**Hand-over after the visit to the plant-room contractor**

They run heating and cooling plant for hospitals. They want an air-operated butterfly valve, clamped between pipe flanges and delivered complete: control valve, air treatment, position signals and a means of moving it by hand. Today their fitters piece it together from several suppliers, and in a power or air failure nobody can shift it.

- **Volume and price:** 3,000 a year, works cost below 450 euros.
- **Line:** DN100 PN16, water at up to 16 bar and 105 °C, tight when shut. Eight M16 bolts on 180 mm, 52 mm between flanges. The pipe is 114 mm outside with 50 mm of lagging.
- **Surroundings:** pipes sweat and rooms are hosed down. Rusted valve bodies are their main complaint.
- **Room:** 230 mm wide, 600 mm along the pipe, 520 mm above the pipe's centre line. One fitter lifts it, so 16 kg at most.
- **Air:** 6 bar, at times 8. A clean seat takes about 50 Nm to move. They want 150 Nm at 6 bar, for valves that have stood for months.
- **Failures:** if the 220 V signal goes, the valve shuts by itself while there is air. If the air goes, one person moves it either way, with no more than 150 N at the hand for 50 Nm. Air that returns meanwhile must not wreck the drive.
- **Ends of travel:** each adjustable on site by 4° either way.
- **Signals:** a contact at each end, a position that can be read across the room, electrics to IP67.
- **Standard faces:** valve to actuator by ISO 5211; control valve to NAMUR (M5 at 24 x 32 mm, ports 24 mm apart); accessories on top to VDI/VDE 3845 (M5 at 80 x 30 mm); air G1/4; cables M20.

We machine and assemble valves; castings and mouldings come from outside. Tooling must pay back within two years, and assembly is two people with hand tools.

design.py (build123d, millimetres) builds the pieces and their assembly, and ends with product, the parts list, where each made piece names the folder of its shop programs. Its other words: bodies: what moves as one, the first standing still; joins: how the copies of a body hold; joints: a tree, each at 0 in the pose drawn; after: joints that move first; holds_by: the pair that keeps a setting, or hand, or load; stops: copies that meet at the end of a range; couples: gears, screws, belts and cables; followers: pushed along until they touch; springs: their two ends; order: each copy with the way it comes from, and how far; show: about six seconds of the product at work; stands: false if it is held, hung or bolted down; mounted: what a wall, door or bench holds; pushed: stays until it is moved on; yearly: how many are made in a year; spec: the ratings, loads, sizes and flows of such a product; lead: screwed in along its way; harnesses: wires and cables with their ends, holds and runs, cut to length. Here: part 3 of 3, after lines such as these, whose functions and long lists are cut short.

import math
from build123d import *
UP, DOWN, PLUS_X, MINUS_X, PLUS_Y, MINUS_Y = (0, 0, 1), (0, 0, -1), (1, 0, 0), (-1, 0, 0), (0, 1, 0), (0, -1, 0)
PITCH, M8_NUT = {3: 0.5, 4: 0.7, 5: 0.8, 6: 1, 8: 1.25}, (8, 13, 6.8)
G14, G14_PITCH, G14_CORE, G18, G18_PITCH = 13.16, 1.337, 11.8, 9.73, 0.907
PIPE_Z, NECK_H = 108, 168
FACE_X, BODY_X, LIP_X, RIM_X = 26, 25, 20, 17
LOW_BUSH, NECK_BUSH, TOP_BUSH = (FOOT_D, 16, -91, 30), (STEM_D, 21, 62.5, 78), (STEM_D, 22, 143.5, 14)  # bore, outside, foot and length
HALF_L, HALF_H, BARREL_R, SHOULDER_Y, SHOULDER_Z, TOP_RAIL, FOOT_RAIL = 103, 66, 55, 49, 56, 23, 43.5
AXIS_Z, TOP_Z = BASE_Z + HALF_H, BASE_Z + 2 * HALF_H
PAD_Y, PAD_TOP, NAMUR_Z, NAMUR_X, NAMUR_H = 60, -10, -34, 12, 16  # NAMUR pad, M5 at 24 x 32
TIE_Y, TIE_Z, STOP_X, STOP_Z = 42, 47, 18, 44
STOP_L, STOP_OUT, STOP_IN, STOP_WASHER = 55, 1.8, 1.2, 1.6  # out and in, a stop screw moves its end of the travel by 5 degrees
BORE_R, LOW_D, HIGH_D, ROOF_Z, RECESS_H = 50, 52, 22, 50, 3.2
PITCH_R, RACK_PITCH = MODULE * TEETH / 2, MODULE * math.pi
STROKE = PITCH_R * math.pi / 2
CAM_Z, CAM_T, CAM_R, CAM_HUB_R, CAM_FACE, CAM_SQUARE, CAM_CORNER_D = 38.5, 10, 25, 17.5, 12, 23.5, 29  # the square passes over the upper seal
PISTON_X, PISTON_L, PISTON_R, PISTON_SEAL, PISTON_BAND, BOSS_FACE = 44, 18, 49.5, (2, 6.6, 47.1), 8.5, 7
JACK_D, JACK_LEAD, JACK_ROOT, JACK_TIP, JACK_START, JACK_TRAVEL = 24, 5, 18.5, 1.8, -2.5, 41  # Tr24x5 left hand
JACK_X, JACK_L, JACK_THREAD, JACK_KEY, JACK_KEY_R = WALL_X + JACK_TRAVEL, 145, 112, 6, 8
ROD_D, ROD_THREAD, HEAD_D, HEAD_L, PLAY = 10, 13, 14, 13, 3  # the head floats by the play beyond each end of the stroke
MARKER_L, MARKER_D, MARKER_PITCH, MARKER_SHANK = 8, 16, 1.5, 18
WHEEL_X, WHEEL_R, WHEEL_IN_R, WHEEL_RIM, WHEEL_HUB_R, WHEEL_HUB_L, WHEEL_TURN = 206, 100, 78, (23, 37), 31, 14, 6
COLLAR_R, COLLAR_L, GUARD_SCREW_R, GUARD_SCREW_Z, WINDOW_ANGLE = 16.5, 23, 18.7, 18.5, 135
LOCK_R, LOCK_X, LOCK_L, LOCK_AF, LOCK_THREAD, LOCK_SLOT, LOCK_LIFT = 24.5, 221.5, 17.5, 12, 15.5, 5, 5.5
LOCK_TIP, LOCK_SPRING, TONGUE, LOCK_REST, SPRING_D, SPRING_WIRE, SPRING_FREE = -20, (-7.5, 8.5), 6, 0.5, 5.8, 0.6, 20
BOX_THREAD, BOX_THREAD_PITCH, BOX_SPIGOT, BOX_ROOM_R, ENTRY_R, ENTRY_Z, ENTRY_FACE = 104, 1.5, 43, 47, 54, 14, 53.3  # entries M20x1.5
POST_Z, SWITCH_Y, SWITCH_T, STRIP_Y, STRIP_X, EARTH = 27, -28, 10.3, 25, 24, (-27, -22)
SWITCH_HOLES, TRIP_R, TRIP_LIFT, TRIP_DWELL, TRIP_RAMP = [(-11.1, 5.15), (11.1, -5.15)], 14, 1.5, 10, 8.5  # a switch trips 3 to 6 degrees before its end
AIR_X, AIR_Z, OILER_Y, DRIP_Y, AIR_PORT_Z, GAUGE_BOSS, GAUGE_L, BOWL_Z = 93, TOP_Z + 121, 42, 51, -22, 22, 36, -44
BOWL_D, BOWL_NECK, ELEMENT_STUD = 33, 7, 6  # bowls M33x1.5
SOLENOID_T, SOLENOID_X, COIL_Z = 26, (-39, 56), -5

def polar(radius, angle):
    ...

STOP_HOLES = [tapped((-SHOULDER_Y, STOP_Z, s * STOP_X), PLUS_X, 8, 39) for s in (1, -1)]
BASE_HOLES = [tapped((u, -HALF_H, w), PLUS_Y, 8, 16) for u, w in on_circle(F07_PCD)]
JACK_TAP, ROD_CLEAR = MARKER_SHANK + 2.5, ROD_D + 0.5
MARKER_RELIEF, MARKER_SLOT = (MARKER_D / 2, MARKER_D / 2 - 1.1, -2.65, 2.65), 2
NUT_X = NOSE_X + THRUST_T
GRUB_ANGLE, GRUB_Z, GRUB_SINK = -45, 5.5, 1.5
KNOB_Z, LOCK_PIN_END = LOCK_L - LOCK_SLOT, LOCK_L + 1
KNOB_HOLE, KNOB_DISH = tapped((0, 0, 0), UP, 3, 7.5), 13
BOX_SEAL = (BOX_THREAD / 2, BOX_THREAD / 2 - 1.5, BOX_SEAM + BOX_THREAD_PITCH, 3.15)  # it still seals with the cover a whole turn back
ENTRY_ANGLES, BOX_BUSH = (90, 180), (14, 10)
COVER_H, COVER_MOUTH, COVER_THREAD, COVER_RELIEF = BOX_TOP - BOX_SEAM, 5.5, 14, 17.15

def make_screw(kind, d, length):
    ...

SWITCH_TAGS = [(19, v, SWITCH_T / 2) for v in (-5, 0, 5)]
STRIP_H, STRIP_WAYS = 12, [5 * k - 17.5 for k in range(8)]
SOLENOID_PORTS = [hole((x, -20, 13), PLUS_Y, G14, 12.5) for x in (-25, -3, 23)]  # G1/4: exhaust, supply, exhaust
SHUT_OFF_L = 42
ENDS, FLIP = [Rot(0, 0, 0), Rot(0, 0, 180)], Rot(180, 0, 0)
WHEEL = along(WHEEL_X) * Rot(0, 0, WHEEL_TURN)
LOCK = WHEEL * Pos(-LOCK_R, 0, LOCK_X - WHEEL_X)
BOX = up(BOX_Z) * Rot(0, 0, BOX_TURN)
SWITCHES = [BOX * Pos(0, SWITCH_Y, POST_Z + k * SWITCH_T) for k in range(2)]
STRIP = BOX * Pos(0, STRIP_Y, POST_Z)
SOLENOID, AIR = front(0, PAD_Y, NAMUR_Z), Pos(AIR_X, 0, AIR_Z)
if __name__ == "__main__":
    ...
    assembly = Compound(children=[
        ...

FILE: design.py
        *[SOLENOID * Pos(-s * NAMUR_X, s * NAMUR_H, SOLENOID_T - 3) * make_screw("ISO4762", 5, 30) for s in (1, -1)],  # Solenoid screw
    ])


def made(folder, material, finish, **more):
    return dict(folder=folder, material=material, finish=finish, **more)


def bought(name, finish=None, material=None, **more):
    return dict(bought=name, **({"finish": finish} if finish else {}), **({"material": material} if material else {}), **more)


def thread(male, d, pitch, z0, z1):
    return {"male": male, "d": d, "pitch": pitch, "from": [0, 0, z0], "to": [0, 0, z1]}


def thread_in(at, toward, d, pitch, length, male=False):
    return {"male": male, "d": d, "pitch": pitch, "from": at, "to": tuple(Vector(at) + Vector(toward) * length)}


def bowl_thread(male, z):
    return thread(male, BOWL_D, 1.5, z, z + BOWL_NECK)


def copies(name, count):
    return [f"{name}-{k + 1}" for k in range(count)]


def put(names, way, travel=60):
    return {"put": [names] if isinstance(names, str) else names, "from": way, "travel": travel}


def sprung_on(name):
    # Stretched over its shaft or, in a bore, squeezed into its groove
    return {"put": [name], "in_place": "opened"}


def group(name, first, *steps):
    return {"group": name, "steps": [{"put": [first]}, *steps]}


def point(place, *local):
    return tuple((place * Pos(*local)).position)


def way(place, *local):
    return tuple((place * Pos(*local)).position - place.position)


STAINLESS, CAST_STAINLESS, BLACK, RUBBER, POM = "stainless steel", "#b9b0a3 steel", "black paint", "black rubber", "acetal (POM)"
REGULATOR, LUBRICATOR, MANOMETER = "filter-regulator G1/4 0.5-9 bar 40 um", "air lubricator G1/4", "pressure gauge 40 mm 0-10 bar G1/8"
SOLENOID_VALVE, MICROSWITCH = "NAMUR 5/2 solenoid valve 220 V 4.5 VA IP67 M20x1.5", "changeover microswitch 250 V 5 A with roller"
THREAD_SEAL, ENTRY_PLUG = "bonded thread seal washer M8", "blanking plug M20x1.5 IP68 with gasket"
REGULATOR_PARTS = ["Regulator-1", "Filter bowl-1", "Filter element-1", "Bowl drain-1"]
LUBRICATOR_PARTS = ["Lubricator-1", "Oil bowl-1", "Dip tube-1", "Drip dome-1", "Drip needle-1", "Drip knob-1"]
GAUGE_PARTS = ["Gauge case-1", "Gauge bezel-1", "Gauge dial-1", "Gauge needle-1", "Gauge glass-1"]
SOLENOID_PARTS = ["Solenoid block-1", "Solenoid plate-1", "Solenoid coil-1", "Solenoid plug-1", "Plug gland-1"]
AIR_BAR, TOP_BAR, VALVE_NM = 6, 8, 50  # usual and highest supply, and the torque that unseats the disc at 16 bar
STALL_NM = round(2 * TOP_BAR / 10 * math.pi * BORE_R ** 2 * PITCH_R / 1000)  # against a stop screw
OVER_ANGLE, STOP_TURN, STOP_ENDS = 5, 360 / PITCH[8], (("shut", 1, 1), ("open", 2, -1))
SWITCH_OVER = 0.4  # what a plunger can still go when its cam has pressed it
OVER, STOPS_OUT = STROKE * OVER_ANGLE / 90, {f"{end} stop": -STOP_OUT * STOP_TURN for end, *_ in STOP_ENDS}
JACK_RANGE = STROKE + PLAY + OVER - 0.1  # from the middle until the valve meets a stop screw
WHEEL_RANGE = 360 * JACK_RANGE / JACK_LEAD


def piston_group(k):
    return group(f"piston {k}", f"Piston-{k}", sprung_on(f"Piston seal-{k}"), sprung_on(f"Piston band-{k}"), put(f"Rack guide-{k}", way(ENDS[k - 1], *MINUS_Y), 10))


def stop_joints(end, k, side):
    """A stop screw, and the nut on it that locks it against the cylinder."""
    # Inward, the range ends with the rated setting; the screw itself could go a few turns further
    screw = {"type": "screw", "at": (side * STOP_X, -SHOULDER_Y, AXIS_Z + STOP_Z), "axis": PLUS_Y, "pitch": PITCH[8]}
    under_head = CAM_FACE + STOP_L - SHOULDER_Y - STOP_WASHER - M8_NUT[2]
    return [{"name": f"{end} stop", "on": "frame", "moves": f"{end} stop", **screw, "range": [-STOP_L * STOP_TURN, STOP_IN * STOP_TURN], "comes_out": True,
             "after": {"near piston": STROKE / 2, f"{end} nut": -2 * STOP_TURN}, "holds_by": [f"Stop nut-{k}", f"Stop washer-{k}"]},
            {"name": f"{end} nut", "on": f"{end} stop", "moves": f"{end} nut", **screw, "range": [-under_head * STOP_TURN, 0]}]


def switch_harness(k):
    """Common, normally open and normally closed of one switch to the terminal strip."""
    ways = STRIP_WAYS[::-1][3 * k:3 * k + 3][::-1]
    return {"name": ["Shut switch", "Open switch"][k], "after": "Terminal strip-1",
            "ends": {"switch": {"on": f"Switch-{k + 1}", "by": "solder", "at": point(SWITCHES[k], *SWITCH_TAGS[1]), "out": way(BOX, *PLUS_X), "row": way(BOX, *PLUS_Y), "pitch": 5},
                     "strip": {"on": "Terminal strip-1", "by": "ferrule", "at": point(STRIP, ways[1], 3, STRIP_H), "out": UP, "row": way(BOX, *PLUS_X), "pitch": 5}},
            "runs": [["switch", 85 + 10 * k, point(BOX, 35 - 4 * k, 0, POST_Z + 20 + 8 * k), "strip"]],
            "wires": [[f"{net}{k + 1}", f"switch.{n + 1}", f"strip.{n + 1}", f"AWG20 {colour}", 1] for n, (net, colour) in enumerate((("COM", "black"), ("NO", "red"), ("NC", "blue")))]}


product = {
    "name": "Pneumatic wafer butterfly valve DN100 with handwheel override",
    "yearly": 3000,
    "pieces": {
        "Valve body": made("valve_body", "stainless steel 316", CAST_STAINLESS),
        "Seat": made("seat", "rubber EPDM", RUBBER),
        "Disc": made("disc", "stainless steel 316", CAST_STAINLESS),
        "Stem": made("stem", "stainless steel 17-4PH", STAINLESS),
        "Cylinder": made("cylinder", "aluminium 6063-T6", "#e2e2e0 aluminium", threads=[thread_in(h["at"], h["along"], 8, PITCH[8], h["tap_depth"]) for h in STOP_HOLES + BASE_HOLES]),
        "Pinion": made("pinion", "steel C45", "nickel"),
        "Stop cam": made("stop_cam", "steel C45", "nickel"),
        "Piston": made("piston", "aluminium A380", "aluminium"),
        "Rack guide": made("rack_guide", POM, "white plastic"),
        "End cap": made("end_cap", "aluminium A356", BLACK),
        "Override housing": made("housing", "aluminium A356", BLACK),
        "Piston rod": made("piston_rod", "stainless steel 17-4PH", STAINLESS, threads=[thread(True, 8, 1.25, -ROD_THREAD, -2)]),
        "Rod head": made("rod_head", "stainless steel 17-4PH", STAINLESS),
        "Jack screw": made("jack_screw", "stainless steel 303", STAINLESS, threads=[thread(False, MARKER_D, MARKER_PITCH, JACK_L - JACK_TAP, JACK_L)]),
        "Marker": made("marker", "aluminium 6061-T6", "#c8283c aluminium", threads=[thread(True, MARKER_D, MARKER_PITCH, -MARKER_SHANK, MARKER_RELIEF[2])]),
        "Drive nut": made("drive_nut", "bronze CuSn12", "bronze"),
        "Retainer": made("retainer", "aluminium A356", BLACK),
        "Handwheel": made("handwheel", "aluminium A356", BLACK),
        "Guard": made("guard", "aluminium 6063-T6", BLACK),
        "Lock barrel": made("lock_barrel", "brass C360", "brass", threads=[thread(True, 10, 1, -LOCK_THREAD, -2)]),
        "Lock pin": made("lock_pin", "stainless steel 17-4PH", STAINLESS, threads=[thread(True, 3, 0.5, KNOB_Z, LOCK_PIN_END)]),
        "Lock spring": made("lock_spring", "stainless steel 304", STAINLESS),
        "Lock knob": made("lock_knob", "brass C360", "brass", threads=[thread(False, 3, 0.5, 0, KNOB_HOLE["tap_depth"])]),
        "Puck": made("puck", "ABS", "black plastic"),
        "Pointer": made("pointer", "ABS", "#e8c040 plastic"),
        "Bracket foot": made("bracket_foot", "mild steel S235", BLACK),
        "Box bracket": made("box_bracket", "mild steel S235", BLACK),
        "Box base": made("box_base", "aluminium A380", BLACK, threads=[thread(True, BOX_THREAD, BOX_THREAD_PITCH, sum(BOX_SEAL[2:]), BOX_SPIGOT)]),
        "Box cover": made("box_cover", "aluminium A380", BLACK, threads=[thread(False, BOX_THREAD, BOX_THREAD_PITCH, COVER_MOUTH, COVER_THREAD)]),
        "Box shaft": made("box_shaft", "stainless steel 303", STAINLESS),
        "Indicator spindle": made("spindle", "stainless steel 303", STAINLESS),
        "Switch cam": made("switch_cam", POM, "white plastic"),
        "Cam collar": made("cam_collar", POM, "white plastic"),
        "Cam spring": made("cam_spring", "stainless steel 304", STAINLESS),
        "Nameplate": made("nameplate", "brass C260", "brass"),
        "Indicator vane": made("vane", "ABS", "#e0565a plastic"),
        "Dome mask": made("mask", "ABS", "black plastic"),
        "Dome": made("dome", "PC", "clear"),
        "Air set post": made("air_post", "structural steel S355", BLACK),
        "Air set hanger": made("air_hanger", "structural steel S355", BLACK),
        # The pinion's thrust washer is picked to leave 0.1 to 0.3 of end play
        **{name: bought(size, STAINLESS, "stainless steel 316") for name, size in {
            "Retaining ring": "washer 18.5x29.5x1.5", "Centring ring": "centring ring 55x52x6.2", "Flange stud": "ROD M8x40", "Flange nut": "ISO4032 M8", "Stop screw": "ISO4017 M8x55 A4-100", "Stop nut": "ISO4032 M8", "Stop washer": THREAD_SEAL,
            "Cap screw": "ISO4762 M8x30", "Retainer screw": "ISO4762 M6x20", "Wheel set screw": "ISO4026 M6x12", "Guard screw": "ISO7380 M4x6", "Foot screw": "ISO4762 M5x10",
            "Post screw": "ISO4762 M5x14", "Side screw": "ISO4762 M5x8", "Clinch nut": "CLINCH M5", "Box bolt": "ISO4017 M5x10", "Shaft clip": "DIN6799 9", "Index screw": "ISO4762 M3x12",
            "Switch screw": "ISO7045 M3x25", "Strip screw": "ISO7045 M3x8", "Vane screw": "ISO7045 M3x6", "Earth washer": "serrated lock washer DIN 6798 A M4", "Earth screw": "ISO7045 M4x6", "Dome screw": "ISO4762 M4x12",
            "Hanger screw": "ISO7380 M4x8", "Solenoid screw": "ISO4762 M5x30", "Spring washer": "spring washer DIN 127 M8", "Thrust washer": "shim washer DIN 988 22x35x1",
            "Lock washer": "washer 10x15x1.5", "Dome washer": "ISO7089 M4", "Jack key": "parallel key DIN 6885 B 6x6x18", "Wheel key": "parallel key DIN 6885-3 B 10x6x10"}.items()},
        "Square sleeve": bought("ISO 5211 square reducer 17 to 14", "nickel", "alloy steel 42CrMo4"),
        "Shear pin": bought("coiled spring pin ISO 8748 3x14", STAINLESS, "stainless steel 420"),
        "Grease nipple": bought("grease nipple DIN 71412 A M6x1", STAINLESS, "stainless steel 303", threads=[thread(True, 6, 1, 0, -5.5)]),
        **{name: bought(f"ORING {size}", RUBBER, "rubber NBR") for name, size in {
            "Lower seal": "47.5x2.5", "Upper seal": "17.5x2.5", "Piston seal": "94x3.5", "Cap seal": "103x2", "Rod seal": "9.5x2", "Nut seal": "32x1.5", "Shaft seal": "8.5x2",
            "Cover seal": "100x2.5", "Dome seal": "54x2", "Port seal": "16x2"}.items()},
        "Stop seal": bought(THREAD_SEAL, RUBBER, "rubber NBR"),
        "Stem seal": bought("ORING 17.5x2", RUBBER, "rubber EPDM"),
        **{name: bought(f"glass-backed PTFE bush {bore}x{d}x{length}", "white plastic", "PTFE") for name, (bore, d, _, length) in {"Foot bush": LOW_BUSH, "Neck bush": NECK_BUSH, "Stem bush": TOP_BUSH}.items()},
        "Stem circlip": bought("circlip DIN 472 30", STAINLESS, "stainless spring steel 301", flexible=True),
        "Blow-out clip": bought("circlip DIN 471 18", STAINLESS, "stainless spring steel 301", flexible=True),
        "Lower band": bought("split guide ring 52x49x5.8", "white plastic", POM, flexible=True),
        "Upper band": bought("fabric-reinforced guide ring 22x19x5.8", "brown plastic", "phenolic laminate", flexible=True),
        "Piston band": bought("split guide ring 100x97x5.8", "white plastic", POM, flexible=True),
        "Slide washer": bought("acetal thrust washer 22x35x1", "white plastic", POM),
        "Cam washer": bought("acetal thrust washer 24x35x1", "white plastic", POM),
        "Circlip": bought("circlip DIN 471 22", STAINLESS, "stainless spring steel 301", flexible=True),
        "Gallery plug": bought("rubber plug 6.5x3", RUBBER, "rubber NBR"),
        "Thrust bearing": bought("needle roller thrust bearing AXK 3552", "steel", "bearing steel 100Cr6"),
        "Race washer": bought("hardened thrust washer AS 3552", "steel", "bearing steel 100Cr6"),
        "Guard plug": bought("ribbed tube end plug 28x1.5", "black plastic", "HDPE"),
        "Box bush": bought("sintered bronze bush 12x14x10", "bronze", "sintered bronze"),
        "Entry plug": bought(ENTRY_PLUG, "black plastic", "PA6", threads=[thread(True, 20, 1.5, 0, -12)]),
        "Entry gasket": bought(ENTRY_PLUG, RUBBER, "rubber NBR"),
        "Switch": bought(MICROSWITCH, "dark grey plastic", "PBT-GF30 V0", grams=6),
        "Switch plunger": bought(MICROSWITCH, "red plastic", POM),
        "Terminal strip": bought("spring terminal strip 8-way 250 V", "green plastic", "PA6 V0", grams=14),
        "Panel nut": bought("panel nut M30x1.5", "#e0281e plastic", POM, threads=[thread(False, 30, 1.5, 0, 8)]),
        "Regulator": bought(REGULATOR, BLACK, "aluminium A380", grams=150, threads=[
            thread(True, 30, 1.5, 0, 13), bowl_thread(False, BOWL_Z), thread(False, ELEMENT_STUD, 1, BOWL_Z, BOWL_Z + BOWL_NECK),
            *[thread_in((0, s * OILER_Y / 2, AIR_PORT_Z), (0, -s, 0), G14, G14_PITCH, 12) for s in (1, -1)],
            thread_in((GAUGE_BOSS, 0, AIR_PORT_Z), MINUS_X, G18, G18_PITCH, 10)]),
        "Lubricator": bought(LUBRICATOR, BLACK, "aluminium A380", grams=110, threads=[bowl_thread(False, BOWL_Z), thread_in((0, -OILER_Y / 2, AIR_PORT_Z), MINUS_Y, G14, G14_PITCH, 9, male=True)]),
        "Gauge case": bought(MANOMETER, BLACK, "steel DC01", grams=45, threads=[thread(True, G18, G18_PITCH, 0, -8)]),
        "Filter bowl": bought(REGULATOR, "clear", "PC", threads=[bowl_thread(True, 0)]),
        "Oil bowl": bought(LUBRICATOR, "clear", "PC", threads=[bowl_thread(True, 0)]),
        "Filter element": bought(REGULATOR, "#e6c08c plastic", "PP", threads=[thread(True, ELEMENT_STUD, 1, 0, BOWL_NECK)]),
        **{name: bought(*sold_as) for name, sold_as in {
            "Bowl drain": (REGULATOR, "brass", "brass C360"), "Dip tube": (LUBRICATOR, "white plastic", "PA6"), "Drip dome": (LUBRICATOR, "clear", "PC"), "Drip needle": (LUBRICATOR, "brass", "brass C360"), "Drip knob": (LUBRICATOR, "black plastic", POM),
            "Gauge bezel": (MANOMETER, "chrome", "steel DC01"), "Gauge dial": (MANOMETER, "white paint", "aluminium 5052-H32"), "Gauge needle": (MANOMETER, BLACK, "aluminium 5052-H32"),
            "Gauge glass": (MANOMETER, "clear", "PC")}.items()},
        "Shut-off valve": bought("venting ball valve G1/4 with lever", "nickel", "brass C360", threads=[
            thread(True, G14, G14_PITCH, 0, 9), thread(False, G14, G14_PITCH, -SHUT_OFF_L, 12 - SHUT_OFF_L)]),
        "Solenoid block": bought(SOLENOID_VALVE, "#38393b paint", "aluminium 6063-T6", threads=[thread_in(h["at"], PLUS_Y, G14, G14_PITCH, h["depth"]) for h in SOLENOID_PORTS]),
        **{name: bought(SOLENOID_VALVE, finish, material) for name, finish, material in (
            ("Solenoid plate", "zinc steel", "steel DC01"), ("Solenoid coil", "black plastic", "PBT-GF30 V0"),
            ("Solenoid plug", "clear", "PC"), ("Plug gland", "dark grey plastic", "PA6"))},
    },
    "bodies": {
        "frame": ["Valve body-1"],
        "stem": ["Pinion-1", "Stop cam-1", "Lower seal-1", "Upper seal-1", "Lower band-1", "Upper band-1", "Thrust washer-1", "Circlip-1", "Square sleeve-1", "Stem-1", "Blow-out clip-1", "Disc-1",
                 "Puck-1", *copies("Pointer", 2), "Box shaft-1", *copies("Shaft seal", 2), *copies("Shaft clip", 4), *copies("Cam collar", 2), *copies("Switch cam", 2), "Cam spring-1",
                 "Indicator spindle-1", "Indicator vane-1", "Vane screw-1"],
        "near piston": ["Piston-1", "Piston seal-1", "Piston band-1", "Rack guide-1", "Piston rod-1", "Rod head-1", "Shear pin-1"],
        "far piston": ["Piston-2", "Piston seal-2", "Piston band-2", "Rack guide-2"],
        "wheel": ["Handwheel-1", "Drive nut-1", "Nut seal-1", "Wheel key-1", "Wheel set screw-1", "Guard-1", "Guard screw-1", "Guard plug-1", "Lock barrel-1", "Lock washer-1", "Lock spring-1"],
        "jack": ["Jack screw-1", "Marker-1"],
        "lock": ["Lock pin-1", "Lock knob-1"],
        "shut stop": ["Stop screw-1"],
        "open stop": ["Stop screw-2"],
        "shut nut": ["Stop nut-1"],
        "open nut": ["Stop nut-2"],
        "shut plunger": ["Switch plunger-1"],
        "open plunger": ["Switch plunger-2"],
    },
    # Thread locker holds the rod, the marker, the lock's barrel and knob, and the screws of wheel, guard, retainer, vane and brackets;
    # the gauge's needle sits on the arbor of its movement
    "joins": [*[[bush, "Valve body-1", "press"] for bush in ("Foot bush-1", "Neck bush-1", "Stem bush-1")], *[["Shear pin-1", part, "press"] for part in ("Piston rod-1", "Rod head-1")],
              *[[plug, "Cylinder-1", "press"] for plug in copies("Gallery plug", 2)],
              ["Guard plug-1", "Guard-1", "press"], ["Puck-1", "Pinion-1", "snap"], *[[pointer, "Puck-1", "glue"] for pointer in copies("Pointer", 2)],
              *[[nut, "Box bracket-1", "press"] for nut in copies("Clinch nut", 4)], ["Box bush-1", "Box base-1", "press"],
              ["Gauge bezel-1", "Gauge case-1", "crimp"], ["Gauge needle-1", "Gauge dial-1", "press"], ["Dome mask-1", "Dome-1", "glue"], ["Nameplate-1", "Box cover-1", "glue"]],
    "joints": [
        # As drawn, the stop screws are set to 0 and 90. The seat holds the disc near shut; open, air or the jack screw does
        {"name": "valve", "type": "hinge", "on": "frame", "moves": "stem", "at": (0, 0, AXIS_Z), "axis": UP, "range": [-OVER_ANGLE, 90 + OVER_ANGLE], "after": STOPS_OUT, "holds_by": ["Seat-1", "Disc-1"]},
        {"name": "near piston", "type": "slide", "on": "frame", "moves": "near piston", "at": (PISTON_X, 0, AXIS_Z), "axis": PLUS_X, "range": [-OVER, STROKE + OVER], "after": STOPS_OUT},
        {"name": "far piston", "type": "slide", "on": "frame", "moves": "far piston", "at": (-PISTON_X, 0, AXIS_Z), "axis": MINUS_X, "range": [-OVER, STROKE + OVER], "after": STOPS_OUT},
        {"name": "wheel", "type": "hinge", "on": "frame", "moves": "wheel", "at": (WHEEL_X, 0, AXIS_Z), "axis": PLUS_X, "range": [-WHEEL_RANGE, WHEEL_RANGE], "after": {"lock": LOCK_LIFT, **STOPS_OUT},
         "holds_by": ["Lock pin-1", "Retainer-1"]},  # the pin drops in once a turn; between, the thread locks itself
        {"name": "jack", "type": "slide", "on": "frame", "moves": "jack", "at": (JACK_X, 0, AXIS_Z), "axis": PLUS_X, "range": [-JACK_RANGE, JACK_RANGE]},
        {"name": "lock", "type": "slide", "on": "wheel", "moves": "lock", "at": point(LOCK, 0, 0, 0), "axis": PLUS_X, "range": [0, LOCK_LIFT]},  # once out, the knob also turns and parks on the barrel
        *[joint for end in STOP_ENDS for joint in stop_joints(*end)],
        {"name": "shut switch", "type": "slide", "on": "frame", "moves": "shut plunger", "at": point(SWITCHES[0], 0, 8, SWITCH_T / 2), "axis": way(BOX, *PLUS_Y), "range": [-SWITCH_OVER, TRIP_LIFT]},
        {"name": "open switch", "type": "slide", "on": "frame", "moves": "open plunger", "at": point(SWITCHES[1], 0, 8, SWITCH_T / 2), "axis": way(BOX, *PLUS_Y), "range": [-TRIP_LIFT - SWITCH_OVER, 0]},
    ],
    "stops": [{"joint": "valve", "at": -OVER_ANGLE, "between": ["Stop cam-1", "Stop screw-1"]}, {"joint": "valve", "at": 90 + OVER_ANGLE, "between": ["Stop cam-1", "Stop screw-2"]},
              {"joint": "lock", "at": 0, "between": ["Lock knob-1", "Lock barrel-1"]}, {"joint": "lock", "at": LOCK_LIFT, "between": ["Lock pin-1", "Lock barrel-1"]}],
    "couples": [{"follows": "valve", "drive": "near piston", "ratio": 90 / STROKE, "between": ["Pinion-1", "Piston-1"]},
                {"follows": "far piston", "drive": "valve", "ratio": STROKE / 90, "between": ["Piston-2", "Pinion-1"]},
                {"follows": "jack", "drive": "wheel", "ratio": JACK_LEAD / 360, "left": True, "between": ["Jack screw-1", "Drive nut-1"]}],
    "followers": [*[{"joint": f"{end} switch", "between": [f"Switch plunger-{k}", f"Switch cam-{k}"], "toward": 1} for end, k, _ in STOP_ENDS],
                  {"joint": "near piston", "between": ["Rod head-1", "Jack screw-1", "Marker-1"], "pushed": True}],
    "springs": [{"copy": "Lock spring-1", "from": ["lock", point(LOCK, 0, 0, LOCK_SPRING[0])], "to": ["wheel", point(LOCK, 0, 0, LOCK_SPRING[1])]}],
    "order": [
        {"put": ["Cylinder-1"]},
        put("Cam washer-1", DOWN, 130), put("Stop cam-1", DOWN, 130),
        piston_group(1), put("@piston 1", PLUS_X, 150), piston_group(2), put("@piston 2", MINUS_X, 150),
        group("pinion", "Pinion-1", *map(sprung_on, ("Lower seal-1", "Lower band-1", "Upper band-1", "Upper seal-1"))),
        put("@pinion", DOWN, 160), put("Slide washer-1", UP), put("Thrust washer-1", UP), sprung_on("Circlip-1"),
        *[step for k in (1, 2) for step in (group(f"stop {k}", f"Stop screw-{k}", put(f"Stop nut-{k}", PLUS_Y), put([f"Stop washer-{k}", f"Stop seal-{k}"], PLUS_Y)), put(f"@stop {k}", MINUS_Y))],
        put("Gallery plug-1", PLUS_X), put("Gallery plug-2", MINUS_X),
        group("end cap", "End cap-1", put("Cap seal-2", PLUS_X)), put("@end cap", MINUS_X), put(copies("Cap screw", 8)[4:], MINUS_X),
        group("housing", "Override housing-1", sprung_on("Rod seal-1"), put("Cap seal-1", MINUS_X)), put("@housing", PLUS_X), put(copies("Cap screw", 4), PLUS_X),
        put("Jack key-1", PLUS_X),
        group("jack", "Jack screw-1", {**put("Drive nut-1", MINUS_X, 90), "lead": -JACK_LEAD, "at": (NUT_X, 0, AXIS_Z)}, *[put(name, MINUS_X) for name in ("Race washer-2", "Thrust bearing-1", "Race washer-1")]),
        put("@jack", PLUS_X, 120), group("rod", "Piston rod-1", put("Rod head-1", PLUS_X), put("Shear pin-1", PLUS_Y, 20)), put("@rod", PLUS_X, 260), put("Marker-1", PLUS_X),
        *[put(name, PLUS_X, 110) for name in ("Race washer-3", "Thrust bearing-2", "Race washer-4")], sprung_on("Nut seal-1"),
        put("Retainer-1", PLUS_X, 130), put(copies("Retainer screw", 4), PLUS_X), put("Grease nipple-1", PLUS_Y, 20),
        put("Wheel key-1", way(WHEEL, *PLUS_Y), 20), put("Handwheel-1", PLUS_X, 100), put("Wheel set screw-1", way(WHEEL, *polar(1, GRUB_ANGLE), 0), 20),
        group("lock", "Lock barrel-1", put("Lock spring-1", MINUS_X), put("Lock pin-1", MINUS_X), put("Lock knob-1", PLUS_X), put("Lock washer-1", MINUS_X)), put("@lock", PLUS_X),
        put("Guard-1", PLUS_X, 90), put("Guard screw-1", way(WHEEL, *polar(1, WINDOW_ANGLE), 0), 10), put("Guard plug-1", PLUS_X),
        group("valve", "Valve body-1", *[put(name, UP, 270) for name in ("Foot bush-1", "Neck bush-1", "Stem seal-1", "Stem bush-1")],
              put("Seat-1", PLUS_X), put("Disc-1", PLUS_X),  # the seat is folded to go in, and the disc enters it edge first
              group("stem", "Stem-1", sprung_on("Blow-out clip-1")), put("@stem", UP, 270), put("Retaining ring-1", UP), sprung_on("Stem circlip-1"), put("Square sleeve-1", UP), put("Centring ring-1", UP)),
        put(copies("Flange stud", 4), DOWN), put("@valve", DOWN, 40), put(copies("Spring washer", 4), DOWN, 20), put(copies("Flange nut", 4), DOWN, 20),
        put(copies("Port seal", 2), MINUS_Y), put(SOLENOID_PARTS, MINUS_Y), put(copies("Solenoid screw", 2), MINUS_Y), put("Shut-off valve-1", DOWN),
        group("puck", "Puck-1", put(copies("Pointer", 2), UP)), put("@puck", UP), put(copies("Bracket foot", 2), UP), put(copies("Foot screw", 2), UP),
        group("air set", "Air set post-1", put("Air set hanger-1", PLUS_X), put(copies("Hanger screw", 2), MINUS_X), put(REGULATOR_PARTS, DOWN), put("Panel nut-1", UP),
              put(LUBRICATOR_PARTS, PLUS_Y), put(GAUGE_PARTS, PLUS_X)),
        put("@air set", UP), put(copies("Post screw", 2), UP),
        group("switch box", "Box base-1", put("Box bush-1", UP), group("shaft", "Box shaft-1", sprung_on("Shaft seal-1"), put("Shaft clip-2", MINUS_X)), put("@shaft", UP), put("Shaft clip-1", MINUS_X, 11),
              *[put(name, UP) for name in ("Cam collar-1", "Switch cam-1", "Cam spring-1", "Switch cam-2", "Cam collar-2")], put("Shaft clip-3", MINUS_X, 20),
              *[{"put": [f"Switch-{k}", f"Switch plunger-{k}"], "path": [way(BOX, 0, -2, 0), (0, 0, 60)]} for k in (1, 2)], put(copies("Switch screw", 2), UP),
              put("Earth washer-1", UP), put("Earth screw-1", UP), put("Terminal strip-1", UP), put(copies("Strip screw", 2), UP),
              *[put([f"Entry plug-{k + 1}", f"Entry gasket-{k + 1}"], way(BOX, *polar(1, a), 0)) for k, a in enumerate(ENTRY_ANGLES)], sprung_on("Cover seal-1"),
              group("cover", "Box cover-1", put("Nameplate-1", MINUS_Y), group("spindle", "Indicator spindle-1", sprung_on("Shaft seal-2")), put("@spindle", DOWN), put("Shaft clip-4", MINUS_X, 20),
                    put("Indicator vane-1", UP), put("Vane screw-1", UP), put("Dome seal-1", UP), group("dome", "Dome-1", put("Dome mask-1", DOWN)), put("@dome", UP),
                    put(copies("Dome washer", 4), UP), put(copies("Dome screw", 4), UP)),
              put("@cover", UP), put("Index screw-1", UP),
              group("bracket", "Box bracket-1", put(copies("Clinch nut", 2), MINUS_X, 10), put(copies("Clinch nut", 4)[2:], PLUS_X, 10)), put("@bracket", DOWN), put(copies("Box bolt", 4), DOWN)),
        put("@switch box", UP, 150), put(copies("Side screw", 2), PLUS_X, 15), put(copies("Side screw", 4)[2:], MINUS_X, 15),
    ],
    # The installer lays the hose from lubricator to shut-off valve, and the field cables with their earth; their fuses are in the plant's cabinet
    "harnesses": [switch_harness(k) for k in range(2)],
    "show": [{"move": {"near piston": STROKE}, "seconds": 1.5}, {"move": {"near piston": 0}, "seconds": 1.5}, {"move": {"lock": LOCK_LIFT}, "seconds": 0.5}, {"move": {"wheel": 360 * (STROKE + PLAY - 0.1) / JACK_LEAD}, "seconds": 3, "steady": True}],
    "stands": False,
    "mounted": ["Valve body-1"],
    "spec": {
        "mates": [["Valve body-1", "wafer valve 100", (FACE_X, 0, PIPE_Z), PLUS_X], ["Regulator-1", "G1/4"], ["Shut-off valve-1", "G1/4"], ["Box base-1", "M20x1.5"], ["Cylinder-1", "NAMUR pad"],
                  ["Valve body-1", "F07 valve top"], ["Cylinder-1", "F07 actuator"]],
        "size": [517, 200, 571], "grams": 14000, "volts": 220, "ip": 67,  # of switch box and control valve; the override is greased and drained
        # The rated force is one piston's; the other adds as much
        "work": [{"drive": "near piston", "by": "fluid", "out": "valve", "travel": 90, "newtons": 1000 * VALVE_NM, "rated": round(AIR_BAR / 10 * math.pi * BORE_R ** 2)},
                 {"drive": "wheel", "by": "hand", "out": "jack", "travel": 2 * JACK_RANGE, "newtons": round(1000 * VALVE_NM / PITCH_R)}],
        "loads": [{"joint": "valve", "newton_metres": STALL_NM}, {"in": "Valve body-1", "bar": 16}, {"in": "Cylinder-1", "bar": TOP_BAR}],
        "flows": [{"of": "water", "bar": 16, "in": (-22, 25, PIPE_Z), "out": (22, 25, PIPE_Z), "open": {"near piston": STROKE}, "shut": {"near piston": 0}, "bore": 30},
                  {"of": "air", "bar": AIR_BAR, "in": point(SOLENOID, -3, -17, 13), "out": (-130, 0, AXIS_Z), "bore": 2},
                  {"of": "air", "bar": AIR_BAR, "in": (32, 0, AXIS_Z + 25), "out": point(SOLENOID, 23, -17, 13), "bore": 3}],
    },
}
